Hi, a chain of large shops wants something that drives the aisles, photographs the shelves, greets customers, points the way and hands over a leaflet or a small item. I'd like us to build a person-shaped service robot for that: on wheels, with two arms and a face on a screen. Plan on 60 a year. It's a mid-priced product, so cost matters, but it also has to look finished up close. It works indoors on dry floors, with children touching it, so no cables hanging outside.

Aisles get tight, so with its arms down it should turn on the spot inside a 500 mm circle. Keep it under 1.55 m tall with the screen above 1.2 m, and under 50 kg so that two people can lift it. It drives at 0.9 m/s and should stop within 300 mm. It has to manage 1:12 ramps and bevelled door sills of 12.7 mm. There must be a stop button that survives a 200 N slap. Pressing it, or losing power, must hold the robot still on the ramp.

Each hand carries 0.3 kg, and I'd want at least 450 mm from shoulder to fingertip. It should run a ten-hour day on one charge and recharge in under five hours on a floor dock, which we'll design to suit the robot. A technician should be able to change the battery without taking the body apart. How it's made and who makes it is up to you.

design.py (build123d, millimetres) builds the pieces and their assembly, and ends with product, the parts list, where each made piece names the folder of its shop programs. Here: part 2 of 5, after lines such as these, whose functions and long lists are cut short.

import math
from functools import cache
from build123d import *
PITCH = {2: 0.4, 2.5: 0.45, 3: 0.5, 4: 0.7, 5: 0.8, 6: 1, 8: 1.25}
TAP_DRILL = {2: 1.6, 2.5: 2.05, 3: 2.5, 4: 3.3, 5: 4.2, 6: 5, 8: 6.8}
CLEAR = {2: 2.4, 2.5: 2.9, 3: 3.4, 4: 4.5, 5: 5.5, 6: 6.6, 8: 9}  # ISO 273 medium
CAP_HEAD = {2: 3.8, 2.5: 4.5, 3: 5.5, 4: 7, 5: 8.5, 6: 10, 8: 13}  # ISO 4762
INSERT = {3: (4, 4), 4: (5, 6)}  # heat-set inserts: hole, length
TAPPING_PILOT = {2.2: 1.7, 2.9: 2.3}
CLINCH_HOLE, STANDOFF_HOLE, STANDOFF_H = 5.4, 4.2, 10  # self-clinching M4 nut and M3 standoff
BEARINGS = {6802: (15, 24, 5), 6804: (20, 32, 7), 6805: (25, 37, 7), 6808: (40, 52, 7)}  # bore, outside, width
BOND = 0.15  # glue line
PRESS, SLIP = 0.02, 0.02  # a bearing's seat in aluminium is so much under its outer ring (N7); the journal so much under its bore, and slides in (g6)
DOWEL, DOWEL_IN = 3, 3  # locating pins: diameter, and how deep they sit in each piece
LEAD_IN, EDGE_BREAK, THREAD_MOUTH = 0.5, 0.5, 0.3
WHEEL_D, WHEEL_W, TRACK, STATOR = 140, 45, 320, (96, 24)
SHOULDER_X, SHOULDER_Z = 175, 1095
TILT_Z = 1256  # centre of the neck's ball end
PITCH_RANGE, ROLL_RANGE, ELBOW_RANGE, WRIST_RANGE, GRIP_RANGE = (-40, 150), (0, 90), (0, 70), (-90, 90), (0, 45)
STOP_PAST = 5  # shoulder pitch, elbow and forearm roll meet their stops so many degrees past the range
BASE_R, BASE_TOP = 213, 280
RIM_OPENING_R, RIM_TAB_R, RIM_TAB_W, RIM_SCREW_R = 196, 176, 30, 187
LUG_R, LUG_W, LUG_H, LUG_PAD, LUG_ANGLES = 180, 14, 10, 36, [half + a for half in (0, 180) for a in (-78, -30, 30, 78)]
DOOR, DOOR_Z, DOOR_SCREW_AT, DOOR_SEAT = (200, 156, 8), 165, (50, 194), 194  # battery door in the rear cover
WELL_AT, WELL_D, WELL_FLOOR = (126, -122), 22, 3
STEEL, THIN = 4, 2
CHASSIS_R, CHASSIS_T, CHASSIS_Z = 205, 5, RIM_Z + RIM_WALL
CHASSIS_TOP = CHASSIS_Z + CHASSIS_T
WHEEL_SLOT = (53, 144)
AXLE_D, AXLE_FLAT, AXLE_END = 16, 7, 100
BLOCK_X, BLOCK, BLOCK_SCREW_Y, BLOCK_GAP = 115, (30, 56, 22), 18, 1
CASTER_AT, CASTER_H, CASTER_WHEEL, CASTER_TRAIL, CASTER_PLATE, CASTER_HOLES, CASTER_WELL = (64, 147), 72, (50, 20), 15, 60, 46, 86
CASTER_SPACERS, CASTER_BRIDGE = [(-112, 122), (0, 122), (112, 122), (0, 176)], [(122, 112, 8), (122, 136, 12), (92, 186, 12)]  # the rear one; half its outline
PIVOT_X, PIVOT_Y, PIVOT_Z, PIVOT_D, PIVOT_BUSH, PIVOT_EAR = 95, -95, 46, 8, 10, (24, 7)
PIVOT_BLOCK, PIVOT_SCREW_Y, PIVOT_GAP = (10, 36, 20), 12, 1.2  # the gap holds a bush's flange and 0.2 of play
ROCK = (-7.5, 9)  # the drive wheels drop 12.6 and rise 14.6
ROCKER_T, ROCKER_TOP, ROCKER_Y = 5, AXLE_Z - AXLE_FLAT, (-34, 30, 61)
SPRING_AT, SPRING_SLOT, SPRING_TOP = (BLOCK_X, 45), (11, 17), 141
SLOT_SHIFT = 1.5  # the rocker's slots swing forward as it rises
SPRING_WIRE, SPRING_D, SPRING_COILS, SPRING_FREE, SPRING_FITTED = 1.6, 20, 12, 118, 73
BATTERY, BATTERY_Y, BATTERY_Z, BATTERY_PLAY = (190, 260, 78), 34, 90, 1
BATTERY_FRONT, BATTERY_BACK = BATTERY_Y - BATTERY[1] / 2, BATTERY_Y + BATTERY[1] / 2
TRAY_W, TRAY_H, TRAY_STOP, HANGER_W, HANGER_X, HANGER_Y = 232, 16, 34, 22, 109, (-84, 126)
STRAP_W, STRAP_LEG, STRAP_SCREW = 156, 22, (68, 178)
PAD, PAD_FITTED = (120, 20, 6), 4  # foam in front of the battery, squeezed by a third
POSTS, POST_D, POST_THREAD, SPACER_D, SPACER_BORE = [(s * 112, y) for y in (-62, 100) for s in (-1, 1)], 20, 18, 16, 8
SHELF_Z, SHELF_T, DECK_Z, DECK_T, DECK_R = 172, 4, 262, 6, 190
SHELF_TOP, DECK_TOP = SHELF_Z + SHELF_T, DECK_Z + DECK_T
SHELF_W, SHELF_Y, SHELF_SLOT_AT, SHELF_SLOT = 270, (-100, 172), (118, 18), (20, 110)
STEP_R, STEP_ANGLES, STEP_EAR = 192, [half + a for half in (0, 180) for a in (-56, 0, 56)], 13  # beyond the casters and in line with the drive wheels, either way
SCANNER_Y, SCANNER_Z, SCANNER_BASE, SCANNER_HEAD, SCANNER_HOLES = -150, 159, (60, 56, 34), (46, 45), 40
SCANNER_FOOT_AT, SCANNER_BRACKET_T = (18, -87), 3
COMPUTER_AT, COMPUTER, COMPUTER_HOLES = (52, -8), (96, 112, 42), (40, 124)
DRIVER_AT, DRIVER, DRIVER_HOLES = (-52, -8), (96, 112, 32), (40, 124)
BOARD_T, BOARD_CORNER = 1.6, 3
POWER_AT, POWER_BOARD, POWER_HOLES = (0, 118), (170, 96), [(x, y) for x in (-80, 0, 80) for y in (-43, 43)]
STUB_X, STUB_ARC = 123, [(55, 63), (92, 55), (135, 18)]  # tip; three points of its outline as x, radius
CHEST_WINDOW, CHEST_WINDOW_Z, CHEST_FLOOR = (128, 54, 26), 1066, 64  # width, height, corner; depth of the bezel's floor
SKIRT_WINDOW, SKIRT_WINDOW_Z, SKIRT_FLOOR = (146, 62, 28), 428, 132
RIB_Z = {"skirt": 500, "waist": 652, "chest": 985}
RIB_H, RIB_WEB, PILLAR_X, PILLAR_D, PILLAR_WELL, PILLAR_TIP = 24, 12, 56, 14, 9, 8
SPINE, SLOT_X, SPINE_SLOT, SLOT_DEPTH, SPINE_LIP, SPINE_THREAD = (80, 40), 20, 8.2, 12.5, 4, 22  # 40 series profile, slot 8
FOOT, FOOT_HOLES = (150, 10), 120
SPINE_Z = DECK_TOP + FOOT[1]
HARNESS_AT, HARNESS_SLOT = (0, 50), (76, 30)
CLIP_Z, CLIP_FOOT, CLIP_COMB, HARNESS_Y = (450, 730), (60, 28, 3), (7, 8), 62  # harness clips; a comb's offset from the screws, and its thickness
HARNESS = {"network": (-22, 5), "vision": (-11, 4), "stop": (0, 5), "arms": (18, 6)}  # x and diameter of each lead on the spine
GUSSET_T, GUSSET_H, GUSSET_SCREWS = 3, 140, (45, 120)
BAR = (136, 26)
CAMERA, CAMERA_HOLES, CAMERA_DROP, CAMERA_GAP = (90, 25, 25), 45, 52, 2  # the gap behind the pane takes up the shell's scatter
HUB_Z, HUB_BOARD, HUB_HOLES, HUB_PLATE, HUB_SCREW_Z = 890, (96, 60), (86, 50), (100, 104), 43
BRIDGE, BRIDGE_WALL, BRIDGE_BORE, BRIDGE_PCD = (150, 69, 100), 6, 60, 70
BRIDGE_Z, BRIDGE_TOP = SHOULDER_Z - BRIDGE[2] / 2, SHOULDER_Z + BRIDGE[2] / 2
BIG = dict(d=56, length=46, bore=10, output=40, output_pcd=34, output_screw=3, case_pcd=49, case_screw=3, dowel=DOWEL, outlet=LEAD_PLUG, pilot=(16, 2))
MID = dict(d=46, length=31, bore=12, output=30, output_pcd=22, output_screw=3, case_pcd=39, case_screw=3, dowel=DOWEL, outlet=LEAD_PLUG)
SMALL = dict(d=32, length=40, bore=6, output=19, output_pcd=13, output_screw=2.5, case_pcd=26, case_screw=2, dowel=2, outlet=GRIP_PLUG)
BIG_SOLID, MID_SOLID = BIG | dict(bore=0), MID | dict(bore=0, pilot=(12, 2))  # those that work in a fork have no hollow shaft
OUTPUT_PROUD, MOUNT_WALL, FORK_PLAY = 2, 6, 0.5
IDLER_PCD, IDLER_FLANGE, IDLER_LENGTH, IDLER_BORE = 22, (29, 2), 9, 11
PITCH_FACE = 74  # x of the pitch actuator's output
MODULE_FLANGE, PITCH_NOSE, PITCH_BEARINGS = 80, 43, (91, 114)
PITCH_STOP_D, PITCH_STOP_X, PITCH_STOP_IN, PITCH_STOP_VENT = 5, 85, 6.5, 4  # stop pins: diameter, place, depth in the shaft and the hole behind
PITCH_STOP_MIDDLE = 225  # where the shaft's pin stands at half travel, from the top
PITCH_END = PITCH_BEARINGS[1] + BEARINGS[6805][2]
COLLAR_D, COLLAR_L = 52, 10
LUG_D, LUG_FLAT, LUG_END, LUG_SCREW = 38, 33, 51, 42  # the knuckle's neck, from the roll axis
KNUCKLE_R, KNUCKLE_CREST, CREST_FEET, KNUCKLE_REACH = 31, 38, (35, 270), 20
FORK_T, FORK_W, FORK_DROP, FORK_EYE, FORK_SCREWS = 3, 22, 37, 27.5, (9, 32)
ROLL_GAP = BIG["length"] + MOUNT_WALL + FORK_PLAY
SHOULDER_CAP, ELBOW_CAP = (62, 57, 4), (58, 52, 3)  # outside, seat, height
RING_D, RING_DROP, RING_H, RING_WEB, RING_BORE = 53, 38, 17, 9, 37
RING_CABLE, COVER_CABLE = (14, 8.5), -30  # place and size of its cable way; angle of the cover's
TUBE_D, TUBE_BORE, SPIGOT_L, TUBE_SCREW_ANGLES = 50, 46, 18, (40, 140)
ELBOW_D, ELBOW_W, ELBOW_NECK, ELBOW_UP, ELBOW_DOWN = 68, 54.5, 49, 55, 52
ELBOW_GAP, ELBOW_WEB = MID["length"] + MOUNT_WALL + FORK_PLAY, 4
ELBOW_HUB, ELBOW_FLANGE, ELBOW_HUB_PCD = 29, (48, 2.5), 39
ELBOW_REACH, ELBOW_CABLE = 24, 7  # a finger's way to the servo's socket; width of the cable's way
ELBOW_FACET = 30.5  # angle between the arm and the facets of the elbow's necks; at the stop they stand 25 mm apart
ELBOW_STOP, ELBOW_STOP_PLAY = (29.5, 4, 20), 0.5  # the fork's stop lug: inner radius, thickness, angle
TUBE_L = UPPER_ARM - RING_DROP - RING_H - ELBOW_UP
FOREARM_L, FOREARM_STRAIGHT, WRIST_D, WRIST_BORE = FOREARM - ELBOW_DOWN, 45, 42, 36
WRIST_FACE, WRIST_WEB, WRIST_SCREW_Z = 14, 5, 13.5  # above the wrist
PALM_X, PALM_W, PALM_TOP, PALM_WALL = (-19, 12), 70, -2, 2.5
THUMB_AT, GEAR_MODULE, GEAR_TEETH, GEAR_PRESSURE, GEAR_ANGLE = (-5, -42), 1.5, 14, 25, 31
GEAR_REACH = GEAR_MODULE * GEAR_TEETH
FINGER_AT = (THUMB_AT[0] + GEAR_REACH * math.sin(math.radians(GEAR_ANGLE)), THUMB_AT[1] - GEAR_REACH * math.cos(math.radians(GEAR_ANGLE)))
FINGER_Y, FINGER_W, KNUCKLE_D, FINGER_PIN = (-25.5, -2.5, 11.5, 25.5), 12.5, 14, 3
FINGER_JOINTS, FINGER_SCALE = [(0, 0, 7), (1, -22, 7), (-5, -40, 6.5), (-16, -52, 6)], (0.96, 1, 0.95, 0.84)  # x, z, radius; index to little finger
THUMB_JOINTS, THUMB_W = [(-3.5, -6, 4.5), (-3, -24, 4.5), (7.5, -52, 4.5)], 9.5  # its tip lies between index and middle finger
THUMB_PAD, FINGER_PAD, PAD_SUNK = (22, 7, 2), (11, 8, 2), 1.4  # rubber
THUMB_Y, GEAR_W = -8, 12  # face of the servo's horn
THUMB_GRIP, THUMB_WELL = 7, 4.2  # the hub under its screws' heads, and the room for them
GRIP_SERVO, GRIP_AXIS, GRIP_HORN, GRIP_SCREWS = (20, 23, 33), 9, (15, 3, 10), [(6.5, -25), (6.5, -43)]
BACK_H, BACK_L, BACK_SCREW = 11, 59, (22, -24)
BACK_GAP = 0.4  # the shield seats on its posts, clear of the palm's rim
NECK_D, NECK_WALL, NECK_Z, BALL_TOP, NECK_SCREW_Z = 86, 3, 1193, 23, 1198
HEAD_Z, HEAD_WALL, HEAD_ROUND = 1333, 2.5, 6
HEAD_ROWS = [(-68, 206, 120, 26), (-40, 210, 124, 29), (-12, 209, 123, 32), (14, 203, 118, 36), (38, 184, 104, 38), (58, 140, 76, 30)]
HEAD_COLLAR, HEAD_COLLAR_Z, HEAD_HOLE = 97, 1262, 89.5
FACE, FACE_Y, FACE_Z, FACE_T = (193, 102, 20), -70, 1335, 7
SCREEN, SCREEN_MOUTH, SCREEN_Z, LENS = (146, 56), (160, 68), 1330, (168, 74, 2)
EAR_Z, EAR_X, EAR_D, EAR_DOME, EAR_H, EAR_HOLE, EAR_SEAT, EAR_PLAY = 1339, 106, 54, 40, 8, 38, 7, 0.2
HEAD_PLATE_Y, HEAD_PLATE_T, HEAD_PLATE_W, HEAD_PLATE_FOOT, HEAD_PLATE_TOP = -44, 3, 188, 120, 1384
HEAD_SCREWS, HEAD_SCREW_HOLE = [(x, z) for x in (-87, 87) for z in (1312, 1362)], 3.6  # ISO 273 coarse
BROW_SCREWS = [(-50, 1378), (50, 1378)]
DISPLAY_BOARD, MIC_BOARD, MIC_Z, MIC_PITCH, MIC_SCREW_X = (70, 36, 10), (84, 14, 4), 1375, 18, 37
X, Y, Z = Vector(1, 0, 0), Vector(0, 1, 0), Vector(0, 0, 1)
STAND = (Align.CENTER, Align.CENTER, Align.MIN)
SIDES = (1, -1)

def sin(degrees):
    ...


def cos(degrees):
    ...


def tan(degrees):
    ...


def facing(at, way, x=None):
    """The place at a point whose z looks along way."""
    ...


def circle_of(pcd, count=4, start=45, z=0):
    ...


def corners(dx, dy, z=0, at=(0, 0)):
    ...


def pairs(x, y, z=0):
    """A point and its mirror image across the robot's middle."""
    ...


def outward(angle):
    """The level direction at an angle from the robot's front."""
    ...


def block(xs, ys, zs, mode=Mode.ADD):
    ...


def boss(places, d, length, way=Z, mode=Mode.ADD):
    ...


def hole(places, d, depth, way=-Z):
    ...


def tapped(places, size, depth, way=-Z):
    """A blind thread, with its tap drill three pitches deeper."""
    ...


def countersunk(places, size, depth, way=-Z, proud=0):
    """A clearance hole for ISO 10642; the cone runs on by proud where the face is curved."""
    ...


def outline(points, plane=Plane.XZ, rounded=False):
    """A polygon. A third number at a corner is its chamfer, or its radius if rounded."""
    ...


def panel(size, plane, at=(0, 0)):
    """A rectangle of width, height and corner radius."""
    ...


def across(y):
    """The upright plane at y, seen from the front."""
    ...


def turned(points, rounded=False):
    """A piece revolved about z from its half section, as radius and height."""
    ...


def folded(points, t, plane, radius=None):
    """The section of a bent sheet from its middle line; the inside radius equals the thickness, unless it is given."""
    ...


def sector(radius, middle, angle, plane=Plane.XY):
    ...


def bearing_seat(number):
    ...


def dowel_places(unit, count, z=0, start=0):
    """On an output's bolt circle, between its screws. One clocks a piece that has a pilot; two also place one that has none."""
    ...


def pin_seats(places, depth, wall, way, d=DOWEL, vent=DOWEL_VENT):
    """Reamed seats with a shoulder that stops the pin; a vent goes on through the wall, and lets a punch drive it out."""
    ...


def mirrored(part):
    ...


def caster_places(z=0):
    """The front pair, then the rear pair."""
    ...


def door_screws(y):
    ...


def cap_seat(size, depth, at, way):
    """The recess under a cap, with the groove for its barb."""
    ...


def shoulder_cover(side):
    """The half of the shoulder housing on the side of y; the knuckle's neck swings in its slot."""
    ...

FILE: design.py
def make_shoulder_idler_cover():
    return shoulder_cover(1)


# ================================================================ arm
def radial_places(radius, z):
    """The two screws that hold a tube on its spigot, at the arm's back: point and inward direction."""
    return [(Vector(radius * cos(a), radius * sin(a), z), -Vector(cos(a), sin(a), 0)) for a in TUBE_SCREW_ANGLES]


def make_arm_ring():
    """The pale ring under the shoulder; it joins the fork to the upper tube. Origin on the roll axis."""
    top, low, spigot = -RING_DROP, -RING_DROP - RING_H, TUBE_BORE / 2 - 0.15
    with BuildPart() as piece:
        add(turned([(0, -FORK_DROP), (23, -FORK_DROP, LEAD_IN), (23, top), (RING_D / 2, top, LEAD_IN), (RING_D / 2, low, LEAD_IN), (spigot, low),
                    (spigot, low - SPIGOT_L, 1), (RING_BORE / 2, low - SPIGOT_L, LEAD_IN), (RING_BORE / 2, -FORK_DROP - RING_WEB), (0, -FORK_DROP - RING_WEB)]))
        hole(corners(*FORK_SCREWS, -FORK_DROP), 3, RING_WEB)
        hole([(s * RING_CABLE[0], 0, -FORK_DROP) for s in SIDES], RING_CABLE[1], RING_WEB)
        for at, way in radial_places(spigot, low - SPIGOT_L / 2):
            hole([at], 3, 6, way)
    return piece.part


def make_upper_tube():
    with BuildPart() as piece:
        boss([(0, 0, 0)], TUBE_D, TUBE_L)
        hole([(0, 0, 0)], TUBE_BORE, TUBE_L, Z)
        for z in (SPIGOT_L / 2, TUBE_L - SPIGOT_L / 2):
            for at, way in radial_places(TUBE_D / 2, z):
                hole([at], CLEAR[3], 3, way)
    return piece.part


def elbow_neck(way, length):
    """A neck with its spigot, along way from the elbow axis; a facet in front lets the elbow fold."""
    spigot, lean = TUBE_BORE - 0.3, ELBOW_FACET
    with BuildPart() as neck:
        boss([(0, 0, 0)], ELBOW_NECK, length)
        split(bisect_by=Plane(origin=(0, 0, 0), z_dir=(0, cos(lean), sin(lean))))
        add(turned([(0, length), (spigot / 2, length), (spigot / 2, length + SPIGOT_L, 1), (0, length + SPIGOT_L)]))
        hole([(0, 0, ELBOW_D / 2 + 4)], 33, length, Z)
        for at, inward in radial_places(spigot / 2, length + SPIGOT_L / 2):
            hole([at], INSERT[3][0], 8, inward)
        if way < 0:
            mirror(about=Plane.XY, mode=Mode.REPLACE)
    return neck.part


def on_x(points, x):
    """Points of a bolt circle, set about the x axis."""
    return [Vector(x, p.X, p.Y) for p in points]


def on_y(points, y):
    return [Vector(p.X, y, p.Y) for p in points]


ELBOW_SEAT = BEARINGS[6802][1] + 0.06  # the idler bearing is bonded in


def elbow_stop(fold=0, back=0, play=0):
    """The fork's stop lug, under the axis and beside the leg at the output; with travel and play, the knuckle's groove for it."""
    radius, t, angle = ELBOW_STOP
    start, length = ELBOW_GAP / 2 - t - play, t + play + 1
    with BuildPart() as piece:
        extrude(sector(ELBOW_D / 2 + 1, 270 + (back - fold) / 2, angle + fold + back, Plane.YZ.offset(start)), length, dir=X)
        hole([(start, 0, 0)], 2 * (radius - play), length, X)
    return piece.part


def make_elbow_knuckle():
    half = ELBOW_GAP / 2 - FORK_PLAY
    seat, neck = BEARINGS[6802], elbow_neck(1, ELBOW_UP)
    with BuildPart() as root:
        add(neck)
        block((-half, half), (-ELBOW_D, ELBOW_D), (0, ELBOW_D / 2 + 2), Mode.INTERSECT)
    with BuildPart() as piece:
        add(neck)
        hole([(-ELBOW_W, 0, 0)], ELBOW_D + 1, 2 * ELBOW_W, X)
        add(root.part)
        boss([(-half, 0, 0)], ELBOW_D, 2 * half, X)
        add(elbow_stop(ELBOW_RANGE[1] + STOP_PAST, STOP_PAST, ELBOW_STOP_PLAY), mode=Mode.SUBTRACT)
        hole([(MOUNT_WALL - half, 0, 0)], MID["d"] + 0.4, ELBOW_GAP, X)
        hole([(-half, 0, 0)], ELBOW_SEAT, seat[2], X)
        hole([(-half, 0, 0)], seat[1] - 2.5, MOUNT_WALL, X)
        countersunk(on_x(circle_of(MID["case_pcd"]), -half), 3, MOUNT_WALL, X)
        hole([(0, 0, MID["d"] / 3)], ELBOW_REACH, ELBOW_UP, Z)
    return piece.part


def make_elbow_fork():
    inner, outer = ELBOW_GAP / 2, ELBOW_W / 2
    with BuildPart() as piece:
        boss([(-outer, 0, 0)], ELBOW_D, ELBOW_W, X)
        fillet(piece.edges().filter_by(GeomType.CIRCLE), 3)
        add(elbow_neck(-1, ELBOW_DOWN))
        hole([(-inner, 0, 0)], ELBOW_D + 1, ELBOW_GAP, X)
        add(elbow_stop())
        for side in SIDES:
            cap_seat(ELBOW_CAP, outer - inner - ELBOW_WEB, X * side * outer, X * side)
        hole([(inner, 0, 0)], ELBOW_HUB + 0.2, ELBOW_WEB, X)
        hole(on_x(circle_of(ELBOW_HUB_PCD, 4, 0), inner), INSERT[3][0], ELBOW_WEB, X)
        hole([(-inner, 0, 0)], BEARINGS[6802][0] + 0.2, ELBOW_WEB, -X)
        hole(on_x(circle_of(IDLER_PCD, 2, 0), -inner), INSERT[3][0], ELBOW_WEB, -X)
        # the cable's way from the hollow idler down into the forearm
        extrude(outline([(-24, -15), (-24, -25), (-22.3, -27), (-22.3, -37), (-15, -50), (-8, -50), (-8, -15)]), ELBOW_CABLE / 2, both=True, mode=Mode.SUBTRACT)
    return piece.part


def make_elbow_hub():
    """It is clamped metal to metal on the servo's output, which is its origin; its flange drives the nylon fork by four sunk screws."""
    (pilot, pilot_l), (flange, t) = MID_SOLID["pilot"], ELBOW_FLANGE
    spigot, top = pilot / 2 - 0.01, ELBOW_WEB + t
    with BuildPart() as piece:
        add(turned([(0, 0.2 - pilot_l), (spigot, 0.2 - pilot_l, 0.3), (spigot, 0), (ELBOW_HUB / 2, 0, 0.3), (ELBOW_HUB / 2, ELBOW_WEB), (flange / 2, ELBOW_WEB), (flange / 2, top), (0, top)]))
        hole(circle_of(MID["output_pcd"]), CLEAR[3], top, Z)
        pin_seats(dowel_places(MID, 1), DOWEL_IN, top, Z)
        countersunk(circle_of(ELBOW_HUB_PCD, 4, 0, top), 3, t)
    return piece.part


WRIST_SEAT = WRIST_D / 2 + 0.5  # radius at which the sunk screws of the wrist housing lie


def make_forearm_tube():
    """Origin at the wrist."""
    top = FOREARM_L
    with BuildPart() as piece:
        with BuildSketch(Plane.XZ):
            with BuildLine():
                Polyline((WRIST_D / 2, 0), (WRIST_BORE / 2 + LEAD_IN, 0), (WRIST_BORE / 2, LEAD_IN), (WRIST_BORE / 2, top - 60), (TUBE_BORE / 2, top - 45),
                         (TUBE_BORE / 2, top - LEAD_IN), (TUBE_BORE / 2 + LEAD_IN, top), (TUBE_D / 2, top), (TUBE_D / 2, top - FOREARM_STRAIGHT))
                TangentArc((TUBE_D / 2, top - FOREARM_STRAIGHT), (WRIST_D / 2, 0), tangent=(0, -1))
            make_face()
        revolve(axis=Axis.Z)
        for at, way in radial_places(TUBE_D / 2, top - SPIGOT_L / 2):
            hole([at], CLEAR[3], 4, way)
        for at, way in radial_places(WRIST_SEAT, WRIST_SCREW_Z):
            countersunk([at], 3, 5, way, 1)
    return piece.part


# ================================================================ hand: the left one; the right is its mirror image
def gear_sector(middle, first, last, plane):
    """Involute teeth first to last, counted from the one at the angle middle."""
    pitch_r, step = GEAR_REACH / 2, 360 / GEAR_TEETH
    base, tip, root = pitch_r * cos(GEAR_PRESSURE), pitch_r + GEAR_MODULE, pitch_r - 1.25 * GEAR_MODULE
    unwound = lambda r: math.degrees(math.sqrt(max(r * r / base**2 - 1, 0)) - math.acos(min(base / r, 1)))
    half = lambda r: step / 4 - math.degrees(0.1 / pitch_r) + unwound(pitch_r) - unwound(r)
    polar = lambda r, a: (r * cos(a), r * sin(a))
    with BuildSketch(plane) as sketch:
        for k in range(first, last + 1):
            angle = middle + k * step
            with BuildLine():
                flanks = [ThreePointArc(*[polar(r, angle + s * half(r)) for r in (base, pitch_r + 0.2, tip)]) for s in SIDES]
                Line(flanks[0] @ 1, flanks[1] @ 1)
                Polyline(flanks[0] @ 0, polar(root - 0.5, angle + half(base)), polar(root - 0.5, angle - half(base)), flanks[1] @ 0)
            make_face()
        add(sector(root, middle + (first + last) * step / 2, (last - first + 1) * step))
    return sketch.sketch


def digit(joints, width, plane):
    """A finger or thumb: a rounded segment from each joint to the next."""
    with BuildPart() as piece:
        for k, (a, b) in enumerate(zip(joints, joints[1:])):
            with BuildPart() as segment:
                with BuildSketch(plane):
                    SlotArc(Edge.make_line(a[:2], b[:2]), 2 * b[2] - 0.3 * k)
                extrude(amount=width / 2 - 0.4 * k, both=True)
                fillet(segment.edges().filter_by(plane), 0.7 * b[2])
    return piece.part


def pad_seat(a, b, y, middle=0.5):
    """The place of a pad on the segment from joint a to joint b, on its right going from a to b; x runs along the segment."""
    start, end = (Vector(x, y, z) for x, z, _ in (a, b))
    along = (end - start).normalized()
    way = Y.cross(along)
    return facing(start + (end - start) * middle + way * (min(a[2], b[2]) - PAD_SUNK), way, along)


def pad_pockets(seats, size):
    with Locations(seats):
        Box(size[0] + 0.4, FINGER_W, 2 * size[2], align=STAND, mode=Mode.SUBTRACT)


def other_hand(seat):
    flip = lambda v: Vector(-v.X, v.Y, v.Z)
    return facing(flip(seat.position), flip(seat.z_axis.direction), flip(seat.x_axis.direction))


FINGER_LINES = {y: [(x * size, z * size, r) for x, z, r in FINGER_JOINTS] for y, size in zip(FINGER_Y, FINGER_SCALE)}
FINGER_SEATS = [pad_seat(*joints[k:k + 2], y, middle) for y, joints in FINGER_LINES.items() for k, middle in ((1, 0.5), (2, 0.6))]
THUMB_SEAT = pad_seat(THUMB_JOINTS[2], THUMB_JOINTS[1], THUMB_Y - GEAR_W / 2, 0.3)


@cache
def make_left_fingers():
    """Four fingers on one knuckle bar; origin on their pin."""
    half = PALM_W / 2 - PALM_WALL - 0.4
    with BuildPart() as piece:
        boss([(0, -half, 0)], KNUCKLE_D - 2, 2 * half, Y)
        for y, joints in FINGER_LINES.items():
            add(digit(joints, FINGER_W, across(y)))
        pad_pockets(FINGER_SEATS, FINGER_PAD)
        extrude(gear_sector(90 + GEAR_ANGLE, -2, 0, across(THUMB_Y)), GEAR_W)
        hole([(0, -half, 0)], FINGER_PIN + 0.2, 2 * half, Y)
    return piece.part


def make_right_fingers():
    return mirrored(make_left_fingers())


@cache
def make_left_thumb():
    """Origin on the servo's axis. Its pad and those of the fingers' middle segments stand parallel at an opening of 18, and 12 degrees off it at 25."""
    with BuildPart() as piece:
        boss([(0, THUMB_Y, 0)], GRIP_HORN[0], GEAR_W, -Y)
        extrude(gear_sector(270 + GEAR_ANGLE + 180 / GEAR_TEETH, -1, 2, across(THUMB_Y)), GEAR_W)
        add(digit(THUMB_JOINTS, THUMB_W, across(THUMB_Y - GEAR_W / 2)))
        pad_pockets([THUMB_SEAT], THUMB_PAD)
        screws = on_y(circle_of(GRIP_HORN[2], 2, 0), THUMB_Y)
        hole(screws, CLEAR[2], GEAR_W, -Y)
        hole([p - Y * THUMB_GRIP for p in screws], THUMB_WELL, GEAR_W, -Y)
        # the well opposite the teeth is open to the hub's rim
        block((-GRIP_HORN[0], -GRIP_HORN[2] / 2), (THUMB_Y - THUMB_GRIP, THUMB_Y - GEAR_W), (-THUMB_WELL / 2, THUMB_WELL / 2), Mode.SUBTRACT)
    return piece.part


def make_right_thumb():
    return mirrored(make_left_thumb())


def rubber_pad(size):
    with BuildPart() as piece:
        extrude(panel((*size[:2], 1.5), Plane.XY), size[2])
    return piece.part


def make_thumb_pad():
    return rubber_pad(THUMB_PAD)


def make_finger_pad():
    return rubber_pad(FINGER_PAD)


def palm_outline(x, inset, low):
    """The palm seen from the back of the hand."""
    half, neck, top = PALM_W / 2 - inset, WRIST_D / 2 - 2 - inset, PALM_TOP - 2 * inset
    return outline([(-half, low), (half, low), (half, top - 16, 14 - inset), (neck, top, 4), (-neck, top, 4), (-half, top - 16, 14 - inset)], Plane.YZ.offset(x), True)


@cache
def make_left_palm():
    inner, outer = PALM_X
    floor, (pin_x, pin_z) = THUMB_AT[0] - GRIP_SERVO[0] / 2, FINGER_AT
    half = PALM_W / 2
    with BuildPart() as piece:
        extrude(palm_outline(inner, 0, pin_z - 7), outer - inner, dir=X)
        extrude(outline([(inner, 0), (inner, -46, 10), (pin_x - 7, pin_z + 3, 6), (pin_x - 7, pin_z - 7, 6), (outer, pin_z - 7, 6), (outer, 0)], rounded=True), half, both=True, mode=Mode.INTERSECT)
        extrude(palm_outline(floor, PALM_WALL, pin_z - 10), outer - floor, dir=X, mode=Mode.SUBTRACT)
        block((inner, outer), (THUMB_Y - GEAR_W - 0.5, THUMB_Y + 0.5), (THUMB_AT[1] + 2.5, pin_z - 10), Mode.SUBTRACT)  # the thumb swings out here
        backs = [Vector(floor, s * BACK_SCREW[0], BACK_SCREW[1]) for s in SIDES]
        hole([(0, 0, PALM_TOP)], SMALL["bore"], 2 * PALM_WALL)
        hole(circle_of(SMALL["output_pcd"], z=PALM_TOP), CLEAR[2.5], 2 * PALM_WALL)
        hole([(pin_x, -half, pin_z)], FINGER_PIN + 2 * BOND, PALM_W, Y)
        for places, d, head in (([Vector(floor, y, z) for y, z in GRIP_SCREWS], CLEAR[2], 4.2), (backs, CLEAR[2], 4.6)):
            hole(places, d, floor - inner, -X)
            hole([p - X * 2 for p in places], head, floor - inner, -X)
    return piece.part


def make_right_palm():
    return mirrored(make_left_palm())


def make_hand_back():
    """The white shield that shuts the palm."""
    outer, floor, half = PALM_X[1], THUMB_AT[0] - GRIP_SERVO[0] / 2, PALM_W / 2
    posts = [Vector(floor, s * BACK_SCREW[0], BACK_SCREW[1]) for s in SIDES]
    with BuildPart() as piece:
        extrude(palm_outline(outer + BACK_GAP, 0, -BACK_L), BACK_H, dir=X)
        with BuildSketch(Plane.XZ):
            with BuildLine():
                ThreePointArc((outer + 5, 0), (outer + BACK_H - 0.3, -0.6 * BACK_L), (outer + 8, -BACK_L - 1))
                Polyline((outer + 8, -BACK_L - 1), (outer, -BACK_L - 1), (outer, 0), (outer + 5, 0))
            make_face()
        extrude(amount=PALM_W, both=True, mode=Mode.INTERSECT)
        extrude(outline([(outer, -half - 1), (outer + BACK_H + 0.5, -half - 1, 7), (outer + BACK_H + 0.5, half + 1, 7), (outer, half + 1)], Plane.XY, True), BACK_L + 1, dir=-Z, mode=Mode.INTERSECT)
        boss(posts, 6, outer + 1 - floor, X)
        hole(posts, TAPPING_PILOT[2.2], 9, X)
        hole([(FINGER_AT[0], -half + 2, FINGER_AT[1])], KNUCKLE_D + 5, PALM_W - 4, Y)
    return piece.part


# ================================================================ neck and head
def neck_form(inset, low):
    r = NECK_D / 2 - inset
    with BuildPart() as form:
        with BuildSketch(Plane.XZ):
            with BuildLine():
                Polyline((0, r), (0, low), (r, low), (r, 0))
                CenterArc((0, 0), r, 0, 90)
            make_face()
        revolve(axis=Axis.Z)
    return form.part


def neck_screws(radius):
    return [(outward(a) * radius + Z * (NECK_SCREW_Z - TILT_Z), -outward(a)) for a in (60, 180, 300)]


def make_neck_sleeve():
    """Origin on the tilt axis."""
    with BuildPart() as piece:
        add(neck_form(0, NECK_Z - TILT_Z))
        add(neck_form(NECK_WALL, NECK_Z - TILT_Z - 1), mode=Mode.SUBTRACT)
        split(bisect_by=Plane.XY.offset(BALL_TOP), keep=Keep.BOTTOM)
        for at, way in neck_screws(NECK_D / 2 - 0.2):
            countersunk([at], 3, NECK_WALL + 1, way, 0.5)
    return piece.part


def head_form(inset):
    with BuildPart() as form:
        loft([panel((w - 2 * inset, h - 2 * inset, r - inset), across(y - inset * max(y, 0) / HEAD_ROWS[-1][0]), (0, HEAD_Z)) for y, w, h, r in HEAD_ROWS])
        if not inset:
            fillet(form.faces().sort_by(Axis.Y)[0].edges(), HEAD_ROUND)
            fillet(form.faces().sort_by(Axis.Y)[-1].edges(), HEAD_ROUND)
    return form.part


@cache
def head_shell():
    """The whole head before it is parted: collar, ear seats and the ledge for the face."""
    ledge = FACE_Y + FACE_T + BOND
    with BuildPart() as room:
        add(head_form(HEAD_WALL))
        split(bisect_by=across(ledge + 2), keep=Keep.BOTTOM)
        for side in SIDES:
            hole([(side * (EAR_X - EAR_SEAT), 0, EAR_Z)], EAR_HOLE + 10, 2 * EAR_SEAT, X * side)
    with BuildPart() as shell:
        add(head_form(0))
        add(turned([(0, HEAD_COLLAR_Z), (HEAD_COLLAR / 2, HEAD_COLLAR_Z, 1.5), (HEAD_COLLAR / 2 + 2, HEAD_Z - 25), (0, HEAD_Z - 25)]))
        boss([(-EAR_X, 0, EAR_Z)], EAR_D + 2, 2 * EAR_X, X)
        add(room.part, mode=Mode.SUBTRACT)
        hole([(0, 0, HEAD_COLLAR_Z)], HEAD_HOLE, HEAD_Z - 25 - HEAD_COLLAR_Z, Z)
        hole([(-EAR_X, 0, EAR_Z)], EAR_HOLE, 2 * EAR_X, X)
        hole([(EAR_SEAT - EAR_X, 0, EAR_Z)], EAR_HOLE + 6, 2 * (EAR_X - EAR_SEAT), X)
        extrude(panel([v + 0.5 for v in FACE], across(ledge), (0, FACE_Z)), FACE_T, mode=Mode.SUBTRACT)
        extrude(panel((FACE[0] - 10, FACE[1] - 10, FACE[2] - 5), across(ledge), (0, FACE_Z)), -3, mode=Mode.SUBTRACT)
    return shell.part


def make_head_front():
    seat = HEAD_PLATE_Y
    with BuildPart() as lugs:
        for x, z in HEAD_SCREWS:
            block((math.copysign(abs(x) - 4.5, x), math.copysign(EAR_X, x)), (seat, seat - 9), (z - 5, z + 5))
        for x, z in BROW_SCREWS:
            block((x - 5, x + 5), (seat, seat - 9), (z - 5, HEAD_Z + 65))
        add(head_form(HEAD_WALL / 2), mode=Mode.INTERSECT)
    with BuildPart() as piece:
        add(head_shell())
        split(bisect_by=across(-0.1))
        add(lugs.part)
        hole([(x, seat, z) for x, z in HEAD_SCREWS + BROW_SCREWS], INSERT[3][0], 7.5, -Y)
        hole([((k - 1.5) * MIC_PITCH, seat + 8, HEAD_Z + 50) for k in range(4)], 2, 15, Z)  # microphone ports
    return piece.part


HEAD_PLATE_BACK = HEAD_PLATE_Y + HEAD_PLATE_T
HEAD_SCREW_Y = HEAD_PLATE_BACK + 4


def make_head_rear():
    feet = [Vector(x, HEAD_PLATE_BACK, z) for x, z in HEAD_SCREWS]
    with BuildPart() as pillars:
        boss(feet, 10, 100, Y)
        add(head_form(HEAD_WALL / 2), mode=Mode.INTERSECT)
    with BuildPart() as piece:
        add(head_shell())
        split(bisect_by=across(0.1), keep=Keep.BOTTOM)
        add(pillars.part)
        hole(feet, HEAD_SCREW_HOLE, 5, Y)
        hole([(x, HEAD_SCREW_Y, z) for x, z in HEAD_SCREWS], 6.5, 100, Y)
    return piece.part


def make_face_bezel():
    with BuildPart() as piece:
        extrude(panel(FACE, across(FACE_Y), (0, FACE_Z)), -FACE_T)
        fillet(piece.faces().sort_by(Axis.Y)[0].edges(), 4)
        loft([panel((*SCREEN_MOUTH, 6), across(FACE_Y), (0, SCREEN_Z)), panel((*SCREEN, 2), across(FACE_Y + FACE_T), (0, SCREEN_Z))], mode=Mode.SUBTRACT)
    return piece.part


def make_face_lens():
    with BuildPart() as piece:
        extrude(panel((*LENS[:2], 6), Plane.XY), LENS[2])
    return piece.part


def make_ear():
    """A stepped cap; the head shells close round its groove."""
    neck, inner = EAR_HOLE / 2 - EAR_PLAY, -EAR_SEAT - EAR_PLAY
    return turned([(0, EAR_H), (EAR_DOME / 2, EAR_H, 3), (EAR_DOME / 2 + 1, EAR_H / 2), (EAR_D / 2, EAR_H / 2, 3), (EAR_D / 2, EAR_PLAY), (neck, EAR_PLAY), (neck, inner),
                   (neck + 2.5, inner), (neck + 2.5, inner - 2), (neck - 2, inner - 2), (neck - 2, EAR_H - 2), (0, EAR_H - 2)], rounded=True)


# ================================================================ chassis
def block_screws(z):
    return corners(2 * BLOCK_X, 2 * BLOCK_SCREW_Y, z)


def spacer_places(z):
    """Under the front caster bridge, then under the rear one."""
    return [Vector(s * x, s * y, z) for s in (-1, 1) for x, y in CASTER_SPACERS]


BRACKET_X = PIVOT_X + PIVOT_GAP


def bracket_screws(z):
    return corners(2 * BRACKET_X + PIVOT_BLOCK[0], 2 * PIVOT_SCREW_Y, z, (0, PIVOT_Y))


def tray_screws(z):
    return [p for y in HANGER_Y for p in pairs(HANGER_X, y, z)]


def step_places(z):
    return [Rot(0, 0, angle) * Pos(0, -STEP_R, z) for angle in STEP_ANGLES]


def step_screws(z):
    return [(place * Pos(p)).position for place in step_places(z) for p in pairs(STEP_EAR, 0)]


def post_places(z):
    return [Vector(x, y, z) for x, y in POSTS]


def symmetric(right):
    """An outline's corners from those on the side of +x."""
    return right + [(-x, *rest) for x, *rest in right[::-1]]


def chassis_outline():
    with BuildSketch() as plan:
        Circle(CHASSIS_R)
        for at in caster_places():
            SlotArc(Edge.make_line(at, at * 2), CASTER_WELL, mode=Mode.SUBTRACT)
        fillet(plan.vertices().filter_by(lambda v: abs(v.Y) > 1 and Vector(v).length > CHASSIS_R - 1), 5)
        with Locations(pairs(TRACK / 2, 0)):
            RectangleRounded(*WHEEL_SLOT, 8, mode=Mode.SUBTRACT)
        with Locations(step_places(0)):
            Circle(5.5, mode=Mode.SUBTRACT)
    return plan.sketch


def chassis_blank():
    with BuildPart() as piece:
        extrude(chassis_outline(), CHASSIS_T)
        hole(post_places(0), CLEAR[6], CHASSIS_T, Z)
        hole(spacer_places(0) + pairs(*SPRING_AT), 6, CHASSIS_T, Z)
        hole(bracket_screws(0), 5, CHASSIS_T, Z)
        hole(circle_of(2 * RIM_SCREW_R), 4, CHASSIS_T, Z)
        hole(step_screws(0), 3, CHASSIS_T, Z)
    return piece.part


def make_chassis_plate():
    """A hand that lifts the robot meets the edges of its underside, so these are broken."""
    hole_d = lambda edge: round(2 * edge.radius, 1) if edge.is_closed else 0
    with BuildPart() as piece:
        add(chassis_blank())
        chamfer(piece.edges().group_by(Axis.Z)[0].filter_by(lambda e: not 0 < hole_d(e) <= CLEAR[6]), EDGE_BREAK)
        chamfer(piece.edges().group_by(Axis.Z)[0].filter_by(lambda e: hole_d(e) in PITCH), THREAD_MOUTH)
    return piece.part

def make_axle_block():
    """A saddle that draws the axle's flat down on the rocker; it stands just clear of the rocker itself."""
    length, width, height = BLOCK
    with BuildPart() as piece:
        with BuildSketch(Plane.YZ) as section:
            Rectangle(width, height, align=(Align.CENTER, Align.MIN))
            with Locations((0, AXLE_FLAT - BLOCK_GAP - AXLE_D / 2 - 0.02)):
                SlotCenterToCenter(AXLE_D, AXLE_D + 0.04, rotation=90, mode=Mode.SUBTRACT)
            chamfer(section.vertices().group_by(Axis.Y)[0], 0.8)
        extrude(amount=length / 2, both=True)
        hole([(0, s * BLOCK_SCREW_Y, 0) for s in SIDES], CLEAR[6], height, Z)
    return piece.part


def make_caster_bridge():
    """It carries a pair of casters; origin on the robot's axis."""
    with BuildPart() as piece:
        extrude(outline(symmetric(CASTER_BRIDGE), Plane.XY, True), STEEL, dir=Z)
        hole([(x, y, 0) for x, y in CASTER_SPACERS], CLEAR[6], STEEL, Z)
        for side in SIDES:
            hole(corners(CASTER_HOLES, CASTER_HOLES, 0, (side * CASTER_AT[0], CASTER_AT[1])), CLEAR[5], STEEL, Z)
    return piece.part


def spacer(length):
    return turned([(SPACER_BORE / 2, 0), (SPACER_D / 2, 0), (SPACER_D / 2, length), (SPACER_BORE / 2, length)])


def make_caster_spacer():
    return spacer(CASTER_H - CHASSIS_TOP)


def make_rocker():
    """The sprung trailing arm that carries both drive wheels, so that they also steady the body sideways; origin on its pivot."""
    t, (ear, drop) = ROCKER_T, PIVOT_EAR
    under, x, waist = ROCKER_TOP - t - PIVOT_Z, PIVOT_X - t / 2, PIVOT_X - 2 * t - 3
    inner, outer = BLOCK_X - BLOCK[0] / 2, BLOCK_X + BLOCK[0] / 2
    front, rear, end = (y - PIVOT_Y for y in ROCKER_Y)
    with BuildPart() as piece:
        extrude(folded([(-x, -drop), (-x, under + t / 2), (x, under + t / 2), (x, -drop)], t, Plane.XZ), ear / 2, both=True)
        right = [(waist, 0), (waist, front, 10), (outer, front, 4), (outer, end, 8), (inner, end, 8), (inner, rear, 8)]
        extrude(outline(symmetric(right), Plane.XY.offset(under), True), t, dir=Z)
        with BuildSketch(Plane.XY.offset(under)):
            with Locations(pairs(SPRING_AT[0], SPRING_AT[1] - PIVOT_Y + SLOT_SHIFT)):
                SlotOverall(SPRING_SLOT[1], SPRING_SLOT[0], rotation=90)
        extrude(amount=t, mode=Mode.SUBTRACT)
        hole([p - Y * PIVOT_Y for p in block_screws(under)], 6, t, Z)
        hole([(-PIVOT_X, 0, 0)], 6, 2 * PIVOT_X, X)
    return piece.part


def make_pivot_bracket():
    t, length, height = PIVOT_BLOCK
    with BuildPart() as piece:
        block((0, t), (-length / 2, length / 2), (0, height))
        hole([(0, 0, PIVOT_Z - CHASSIS_TOP)], PIVOT_BUSH, t, X)
        hole([(t / 2, s * PIVOT_SCREW_Y, 0) for s in SIDES], CLEAR[5], height, Z)
    return piece.part


STOP_R, GUIDE_R, SLEEVE_R = 9, 5, 7.5
# where the rocker meets the spring post's shoulder and the spring cap's end
STOP_LEVER = SPRING_AT[1] - PIVOT_Y + SLEEVE_R
LOW_STOP, HIGH_STOP = (round(PIVOT_Z + (face - PIVOT_Z) / cos(angle) + STOP_LEVER * tan(angle), 1) for face, angle in zip((ROCKER_TOP - ROCKER_T, ROCKER_TOP), ROCK))
SPRING_SEAT = ROCKER_TOP + SPRING_FITTED


def make_spring_post():
    """Its shoulder catches the rocker when the robot is lifted."""
    bore, shoulder, top = CLEAR[6] / 2, LOW_STOP - CHASSIS_TOP, HIGH_STOP - CHASSIS_TOP
    return turned([(bore, 0), (STOP_R, 0), (STOP_R, shoulder), (GUIDE_R, shoulder), (GUIDE_R, top, 0.3), (bore, top)])


def make_spring_cap():
    """It seats and guides the spring, and its end stops the rocker's way up."""
    bore, seat, top, rim = CLEAR[6] / 2, SPRING_SEAT - HIGH_STOP, SPRING_TOP - HIGH_STOP, SPRING_D / 2 + 1
    return turned([(bore, 0), (SLEEVE_R, 0), (SLEEVE_R, seat), (rim, seat), (rim, top, LEAD_IN), (bore, top)])


def make_rocker_spring():
    return turned([(SPRING_D / 2 - SPRING_WIRE, 0), (SPRING_D / 2, 0), (SPRING_D / 2, SPRING_FITTED), (SPRING_D / 2 - SPRING_WIRE, SPRING_FITTED)])


TRAY_FRONT = BATTERY_FRONT - PAD_FITTED


def make_battery_tray():
    """It hangs under the shelf, and the battery slides into it from behind; origin on the robot's axis, on its floor."""
    x, top, floor = BATTERY[0] / 2 + BATTERY_PLAY + THIN / 2, SHELF_Z - BATTERY_Z, -THIN / 2
    start = HANGER_Y[0] - HANGER_W / 2
    with BuildPart() as piece:
        extrude(folded(symmetric([(TRAY_W / 2, top + floor), (x, top + floor), (x, floor)]), THIN, across(start)), BATTERY_BACK - start, dir=Y)
        for ys in ((HANGER_Y[0] + HANGER_W / 2, HANGER_Y[1] - HANGER_W / 2), (HANGER_Y[1] + HANGER_W / 2, BASE_R)):
            extrude(panel((ys[1] - ys[0], 2 * top, 5), Plane.YZ, (sum(ys) / 2, TRAY_H + top)), TRAY_W, both=True, mode=Mode.SUBTRACT)
        extrude(folded([(0, floor), (TRAY_FRONT + floor, floor), (TRAY_FRONT + floor, TRAY_STOP)], THIN, Plane.YZ), PAD[0] / 2 + 2, both=True)
        extrude(panel((STRAP_W, 2 * STRAP_LEG, 4), Plane.XY, (0, BATTERY_BACK)), -THIN)
        hole(tray_screws(top), CLEAR[4], THIN)
        hole(pairs(*STRAP_SCREW), CLINCH_HOLE, THIN)
    return piece.part


def make_battery_strap():
    """An angle that holds the battery forward against its pad; origin under the battery's back."""
    with BuildPart() as piece:
        extrude(folded([(THIN / 2, STRAP_LEG), (THIN / 2, THIN / 2), (STRAP_LEG, THIN / 2)], THIN, Plane.YZ), STRAP_W / 2, both=True)
        hole(pairs(STRAP_SCREW[0], STRAP_SCREW[1] - BATTERY_BACK), CLEAR[4], THIN, Z)
    return piece.part


DOOR_BRACKET, DOOR_FOOT_AT = (116, 25, 3), (40, 177)


def make_door_bracket():
    """Origin on the shelf, under the door's seat."""
    width, leg, t = DOOR_BRACKET
    with BuildPart() as piece:
        extrude(folded([(-t / 2, leg), (-t / 2, t / 2), (-leg, t / 2)], t, Plane.YZ), width / 2, both=True)
        hole(pairs(DOOR_FOOT_AT[0], DOOR_FOOT_AT[1] - DOOR_SEAT), CLEAR[4], t, Z)
        hole([p - Z * SHELF_TOP for p in door_screws(0)], 4, t, -Y)
    return piece.part


def make_battery_pad():
    with BuildPart() as piece:
        extrude(panel((*PAD[:2], 3), Plane.XY), PAD[2])
    return piece.part


def make_post():
    length = SHELF_Z - CHASSIS_TOP
    with BuildPart() as piece:
        add(turned([(0, 0), (POST_D / 2, 0, LEAD_IN), (POST_D / 2, length, LEAD_IN), (0, length)]))
        tapped([(0, 0, 0)], 6, POST_THREAD, Z)
        tapped([(0, 0, length)], 6, POST_THREAD)
    return piece.part


def make_deck_spacer():
    return spacer(DECK_Z - SHELF_TOP)


def unit_screws(z):
    """The screws of computer and wheel driver."""
    return corners(*COMPUTER_HOLES, z, COMPUTER_AT) + corners(*DRIVER_HOLES, z, DRIVER_AT)


def power_screws(z):
    return [Vector(POWER_AT[0] + x, POWER_AT[1] + y, z) for x, y in POWER_HOLES]


def make_shelf():
    half, (front, rear), (well_x, well_y) = SHELF_W / 2, SHELF_Y, WELL_AT
    right = [(well_x - 26, front, 10), (well_x - 9, well_y - 9, 8), (half, well_y - 9, 8), (half, rear - 52, 20), (half - 42, rear, 12),
             (DOOR_BRACKET[0] / 2, rear, 5), (DOOR_BRACKET[0] / 2, DOOR_SEAT - 2, 5)]
    with BuildPart() as piece:
        extrude(outline(right + [(-x, y, r) for x, y, r in right[::-1]], Plane.XY, True), SHELF_T, dir=Z)
        for at in pairs(*SHELF_SLOT_AT):
            extrude(panel((*SHELF_SLOT, 8), Plane.XY, (at.X, at.Y)), SHELF_T, mode=Mode.SUBTRACT)
        hole(post_places(0), CLEAR[6], SHELF_T, Z)
        hole(unit_screws(0) + pairs(*WELL_AT) + pairs(*SCANNER_FOOT_AT) + pairs(*DOOR_FOOT_AT) + tray_screws(0), 4, SHELF_T, Z)
        hole(power_screws(0), STANDOFF_HOLE, SHELF_T, Z)
    return piece.part


def make_scanner_bracket():
    """Origin under the scanner's middle."""
    t = SCANNER_BRACKET_T
    web, top = SHELF_Y[0] - SCANNER_Y - 1.5 * t, SHELF_TOP - SCANNER_Z
    with BuildPart() as piece:
        extrude(folded([(-SCANNER_BASE[1] / 2, -t / 2), (web, -t / 2), (web, top + t / 2), (SCANNER_FOOT_AT[1] - SCANNER_Y + 8, top + t / 2)], t, Plane.YZ), SCANNER_BASE[0] / 2, both=True)
        hole(corners(SCANNER_HOLES, SCANNER_HOLES), CLEAR[3], t)
        hole(pairs(SCANNER_FOOT_AT[0], SCANNER_FOOT_AT[1] - SCANNER_Y, top), CLEAR[4], t, Z)
    return piece.part


DECK_VENTS, DECK_VENT_D = [(-135, 18), (135, 18), (0, -122), (0, 132)], 70
LUG_HOLE = 5.2  # a cover floats 0.6 each way on its screws


def make_deck():
    with BuildPart() as piece:
        with BuildSketch():
            Circle(DECK_R)
            with Locations(DECK_VENTS):
                Circle(DECK_VENT_D / 2, mode=Mode.SUBTRACT)
            with Locations(HARNESS_AT):
                SlotOverall(*HARNESS_SLOT, mode=Mode.SUBTRACT)
        extrude(amount=DECK_T)
        hole(post_places(0), CLEAR[6], DECK_T, Z)
        hole(corners(FOOT_HOLES, FOOT_HOLES), CLEAR[8], DECK_T, Z)
        hole(pairs(SLOT_X, 0), CAP_HEAD[8] + 2, DECK_T, Z)
        hole([outward(a) * LUG_R for a in LUG_ANGLES], LUG_HOLE, DECK_T, Z)
        hole(pairs(*WELL_AT), PILLAR_WELL, DECK_T, Z)  # the driver's way to the screw wells
    return piece.part


def bare_board(size, holes):
    with BuildPart() as piece:
        extrude(panel((*size, BOARD_CORNER), Plane.XY), BOARD_T)
        hole([(x, y, 0) for x, y in holes], 3.2, BOARD_T, Z)
    return piece.part


def make_power_board():
    return bare_board(POWER_BOARD, POWER_HOLES)


def make_hub_board():
    return bare_board(HUB_BOARD, [(p.X, p.Y) for p in corners(*HUB_HOLES)])


# ================================================================ spine
SPINE_L = BRIDGE_Z - SPINE_Z


def spine_section():
    """The 40 x 80 profile: six T-slots, a middle chamber, four corner chambers and two screw ports."""
    face, mouth = SPINE[1] / 2, SPINE_SLOT / 2
    right = [(mouth, face), (mouth, face - SPINE_LIP), (10, face - SPINE_LIP), (10, 13.5), (4, face - SLOT_DEPTH)]
    slot = outline(right + [(-x, y) for x, y in right[::-1]], Plane.XY)
    chamber = [(7.5, 17.5), (7.5, 12.5), (13.5, 6.5), (13.5, -6.5), (7.5, -12.5), (7.5, -17.5)]
    with BuildSketch() as section:
        RectangleRounded(*SPINE, 3)
        for side in SIDES:
            with Locations((side * SLOT_X, 0)):
                for turn in (0, 180, -90 * side):
                    add(slot, rotation=turn, mode=Mode.SUBTRACT)
                Circle(TAP_DRILL[8] / 2, mode=Mode.SUBTRACT)
        add(outline(chamber + [(-x, -y) for x, y in chamber], Plane.XY), mode=Mode.SUBTRACT)
        with GridLocations(SPINE[0] - 10, SPINE[1] - 10, 2, 2):
            Rectangle(5, 5, mode=Mode.SUBTRACT)
    return section.sketch


def spine_dowels():
    """Point and outward direction of the pins that set the heights of shell and camera brackets."""
    heights = {-1: [*RIB_Z.values(), SKIRT_WINDOW_Z - CAMERA_DROP, CHEST_WINDOW_Z - CAMERA_DROP], 1: RIB_Z.values()}
    return [(Vector(0, side * SPINE[1] / 2, z), Y * side) for side in heights for z in heights[side]]


def make_spine():
    with BuildPart() as piece:
        extrude(spine_section(), SPINE_L, dir=Z)
        hole(pairs(SLOT_X, 0), 8, SPINE_THREAD, Z)
        hole(pairs(SLOT_X, 0, SPINE_L), 8, SPINE_THREAD)
        for at, way in spine_dowels():
            hole([at - Z * SPINE_Z], DOWEL, DOWEL_IN, -way)
    return piece.part


def make_spine_foot():
    with BuildPart() as piece:
        with BuildSketch():
            RectangleRounded(FOOT[0], FOOT[0], 12)
            with Locations(HARNESS_AT):
                SlotOverall(*HARNESS_SLOT, mode=Mode.SUBTRACT)
        extrude(amount=FOOT[1])
        hole(corners(FOOT_HOLES, FOOT_HOLES) + pairs(SLOT_X, 0), CLEAR[8], FOOT[1], Z)
    return piece.part


def make_gusset():
    """Origin at the foot of the spine's side."""
    t, half, neck = GUSSET_T, FOOT[0] / 2, SPINE[1] / 2
    with BuildPart() as piece:
        extrude(folded([(t / 2, GUSSET_H), (t / 2, t / 2), (half - SPINE[0] / 2, t / 2)], t, Plane.XZ), half, both=True)
        extrude(outline([(-half, 0), (half, 0), (half, 22, 10), (neck, GUSSET_H, 8), (-neck, GUSSET_H, 8), (-half, 22, 10)], Plane.YZ, True), half, dir=X, mode=Mode.INTERSECT)
        hole([(FOOT_HOLES / 2 - SPINE[0] / 2, s * FOOT_HOLES / 2, 0) for s in SIDES], CLEAR[8], t, Z)
        hole([(0, 0, z) for z in GUSSET_SCREWS], CLEAR[5], t, X)
    return piece.part


def make_shell_bracket():
    with BuildPart() as piece:
        extrude(panel((*BAR, 5), Plane.XY), THIN)
        hole(pairs(SLOT_X, 0), CLEAR[5], THIN, Z)
        hole(pairs(PILLAR_X, 0), CLINCH_HOLE, THIN, Z)
        hole([(0, 0, 0)], DOWEL + 0.2, THIN, Z)
    return piece.part


def camera_bracket(floor):
    """A Z from the spine's front to a camera's back; origin on the spine at the camera's height."""
    back, step = SPINE[1] / 2 + CAMERA[1] + CAMERA_GAP - floor, -28
    with BuildPart() as piece:
        extrude(folded([(-THIN / 2, -CAMERA_DROP - 10), (-THIN / 2, step), (back + THIN / 2, step), (back + THIN / 2, 12)], THIN, Plane.YZ), SLOT_X + 12, both=True)
        hole(pairs(SLOT_X, 0, -CAMERA_DROP), CLEAR[5], THIN, -Y)
        hole([(0, 0, -CAMERA_DROP)], DOWEL + 0.2, THIN, -Y)
        hole(pairs(CAMERA_HOLES / 2, back), CLEAR[3], THIN, Y)
    return piece.part


def make_chest_camera_bracket():
    return camera_bracket(CHEST_FLOOR)


def make_skirt_camera_bracket():
    return camera_bracket(SKIRT_FLOOR)


def make_hub_plate():
    with BuildPart() as piece:
        extrude(panel((*HUB_PLATE, 6), Plane.XY), THIN)
        hole(corners(2 * SLOT_X, 2 * HUB_SCREW_Z), CLEAR[5], THIN, Z)
        hole(corners(*HUB_HOLES), STANDOFF_HOLE, THIN, Z)
    return piece.part


def make_harness_clip():
    """The leads are pushed into its comb from behind, and it carries their weight. Origin on the spine, between its screws."""
    (width, height, t), (offset, thick), reach = CLIP_FOOT, CLIP_COMB, HARNESS_Y - SPINE[1] / 2
    with BuildPart() as piece:
        extrude(panel((width, height, 3), Plane.XY, (0, offset + thick - height / 2 + 3)), t)
        with BuildSketch(across(offset)):
            Rectangle(width, reach + 5, align=(Align.CENTER, Align.MIN))
            with Locations((0, reach / 2 - 2)):
                RectangleRounded(width - 12, reach - 16, 5, mode=Mode.SUBTRACT)
            for x, d in HARNESS.values():
                with Locations((x, reach)):
                    Circle(d / 2 + 0.1, mode=Mode.SUBTRACT)
                    Trapezoid(d + 1, 5, 80, rotation=180, align=(Align.CENTER, Align.MAX), mode=Mode.SUBTRACT)
        extrude(amount=-thick)
        hole(pairs(SLOT_X, 0), CLEAR[5], t, Z)
    return piece.part


def bridge_faces():
    """The three faces that carry a module, from the bridge's middle: left, right and top."""
    return [facing(X * BRIDGE[0] / 2, X, Z), facing(-X * BRIDGE[0] / 2, -X, Z), facing(Z * BRIDGE[2] / 2, Z, X)]


def make_shoulder_bridge():
    width, depth, height = BRIDGE
    with BuildPart() as piece:
        with BuildSketch(Plane.XZ):
            Rectangle(width, height)
            Rectangle(width - 2 * BRIDGE_WALL, height - 2 * BRIDGE_WALL, mode=Mode.SUBTRACT)
        extrude(amount=depth / 2, both=True)
        for face in bridge_faces():
            inward = -face.z_axis.direction
            hole([face.position], BRIDGE_BORE, BRIDGE_WALL, inward)
            hole([(face * Pos(p)).position for p in circle_of(BRIDGE_PCD)], 4, BRIDGE_WALL, inward)
        chamfer(piece.edges().filter_by(GeomType.CIRCLE).filter_by(lambda e: e.radius > 10 and any((e.arc_center - f.position).length < 1 for f in bridge_faces())), LEAD_IN)
        hole(pairs(SLOT_X, 0, -height / 2), CLEAR[8], BRIDGE_WALL, Z)
    return piece.part


# ================================================================ shoulder joints
PITCH_CASE = PITCH_FACE - OUTPUT_PROUD - BRIDGE[0] / 2  # the pitch module's sizes count from the bridge's side
PITCH_SEATS = [x - BRIDGE[0] / 2 for x in PITCH_BEARINGS]
PITCH_TIP, PITCH_FLANGE, SHAFT_FLANGE = PITCH_END - BRIDGE[0] / 2, 15, 5
SPIGOT_R, SHAFT_SHOULDER = BRIDGE_BORE / 2 - 0.02, BEARINGS[6805][0] / 2 + 1.5


def pitch_stops():
    """Inner end and outward direction of the two stop pins in the pitch housing. The shaft's pin meets each side by side."""
    swing = (PITCH_RANGE[1] - PITCH_RANGE[0]) / 2 + STOP_PAST
    ways = [X.rotate(Axis.Z, PITCH_STOP_MIDDLE + s * swing) for s in SIDES]
    return [(way * (SHAFT_SHOULDER + 0.5) + Z.cross(way) * s * PITCH_STOP_D + Z * (PITCH_STOP_X - BRIDGE[0] / 2), way) for s, way in zip(SIDES, ways)]


def pitch_stop_seats():
    """Mouth and outward direction of the two seats for the shaft's stop pin: the left arm's, then the right arm's."""
    ways = [X.rotate(Axis.Z, PITCH_STOP_MIDDLE + s * sum(PITCH_RANGE) / 2) for s in SIDES]
    return [(way * SHAFT_SHOULDER + Z * (PITCH_STOP_X - PITCH_FACE), way) for way in ways]


def make_pitch_housing():
    pilot, seat = BIG["d"] / 2 + 0.03, bearing_seat(6805)[0] / 2
    with BuildPart() as piece:
        add(turned([(pilot, -5, 0.3), (SPIGOT_R, -5, LEAD_IN), (SPIGOT_R, 0), (MODULE_FLANGE / 2, 0, LEAD_IN), (MODULE_FLANGE / 2, PITCH_FLANGE, LEAD_IN),
                    (PITCH_NOSE / 2, PITCH_FLANGE), (PITCH_NOSE / 2, PITCH_TIP, LEAD_IN), (seat, PITCH_TIP, LEAD_IN), (seat, PITCH_SEATS[0]), (seat - 1.5, PITCH_SEATS[0]),
                    (seat - 1.5, PITCH_SEATS[0] - 3), (BIG["output"] / 2 + 0.5, PITCH_SEATS[0] - 3), (BIG["output"] / 2 + 0.5, PITCH_CASE), (pilot, PITCH_CASE)]))
        hole(circle_of(BRIDGE_PCD, z=PITCH_FLANGE), CLEAR[4], PITCH_FLANGE)
        hole(circle_of(BIG["case_pcd"], z=PITCH_FLANGE), CLEAR[3], PITCH_FLANGE - PITCH_CASE)
        for at, way in pitch_stops():
            hole([at], PITCH_STOP_D, MODULE_FLANGE / 2, way)
    return piece.part


CLIP_T, CLIP_GROOVE = 1.2, 23.9  # DIN 471 for 25 mm


def make_pitch_shaft():
    """Origin on the actuator's output."""
    r, bore, (pilot, pilot_l) = BEARINGS[6805][0] / 2, BIG["bore"] / 2, BIG["pilot"]
    shoulder, clip, end = PITCH_BEARINGS[0] - PITCH_FACE, PITCH_END - PITCH_FACE, SHOULDER_X - LUG_FLAT - PITCH_FACE
    journal, spigot = r - SLIP / 2, pilot / 2 - 0.01
    with BuildPart() as piece:
        add(turned([(bore, 0.2 - pilot_l, 0.8), (spigot, 0.2 - pilot_l, 0.3), (spigot, 0), (BIG["output"] / 2, 0), (BIG["output"] / 2, SHAFT_FLANGE, 0.3), (SHAFT_SHOULDER, SHAFT_FLANGE),
                    (SHAFT_SHOULDER, shoulder), (journal, shoulder), (journal, clip), (CLIP_GROOVE / 2, clip), (CLIP_GROOVE / 2, clip + CLIP_T + 0.1), (journal, clip + CLIP_T + 0.1),
                    (journal, end, 0.8), (bore, end, 0.8)]))
        hole(circle_of(BIG["output_pcd"]), CLEAR[3], SHAFT_FLANGE, Z)
        pin_seats(dowel_places(BIG, 1), DOWEL_IN, SHAFT_FLANGE, Z)
        for at, way in pitch_stop_seats():
            pin_seats([at], PITCH_STOP_IN, SHAFT_SHOULDER, -way, PITCH_STOP_D, PITCH_STOP_VENT)
        hole([(-r, 0, SHOULDER_X - LUG_SCREW - PITCH_FACE)], 5, 2 * r, X)
    return piece.part


def make_bearing_spacer():
    _, outside, width = BEARINGS[6805]
    length, r = PITCH_BEARINGS[1] - PITCH_BEARINGS[0] - width, outside / 2 - 0.1
    return turned([(r - 1.9, 0), (r, 0), (r, length, 0.3), (r - 1.9, length)])


def make_shoulder_collar():
    """It shuts the stub's tip, and the knuckle's neck keeps it on; origin on the housing's end."""
    lip = STUB_X - PITCH_END
    return turned([(17, 0), (PITCH_NOSE / 2 - 0.04, 0), (PITCH_NOSE / 2 - 0.04, lip - COLLAR_L, LEAD_IN), (COLLAR_D / 2, lip - COLLAR_L), (COLLAR_D / 2, lip, LEAD_IN), (17, lip)])


KNUCKLE_FRONT, KNUCKLE_BACK, KNUCKLE_POCKET = -LUG_D / 2 - 0.5, ROLL_GAP / 2 - FORK_PLAY, BIG["d"] + 0.1
LUG_SEAT = LUG_D / 2 - 1


def knuckle_outline():
    """The knuckle from the front: a ring, and the blank of its neck. A crest fills the housing's slot over and under the neck,
    and its ramps lift a finger out before the slot's end closes on the neck."""
    ramp, (first, last) = math.degrees(math.acos(KNUCKLE_R / KNUCKLE_CREST)), CREST_FEET
    polar = lambda r, a: (r * cos(a), r * sin(a))
    with BuildSketch() as sketch:
        with BuildLine():
            crest = CenterArc((0, 0), KNUCKLE_CREST, first + ramp, last - first - 2 * ramp)
            Line(crest @ 1, polar(KNUCKLE_R, last))
            CenterArc((0, 0), KNUCKLE_R, last, 360 + first - last)
            Line(polar(KNUCKLE_R, first), crest @ 0)
        make_face()
        Rectangle(LUG_END + 0.5, LUG_D + 1, align=(Align.MAX, Align.CENTER))
        fillet(sketch.vertices().filter_by(lambda v: -LUG_END < v.X < -LUG_D / 2), 8.5)
    return Plane.XZ * sketch.sketch
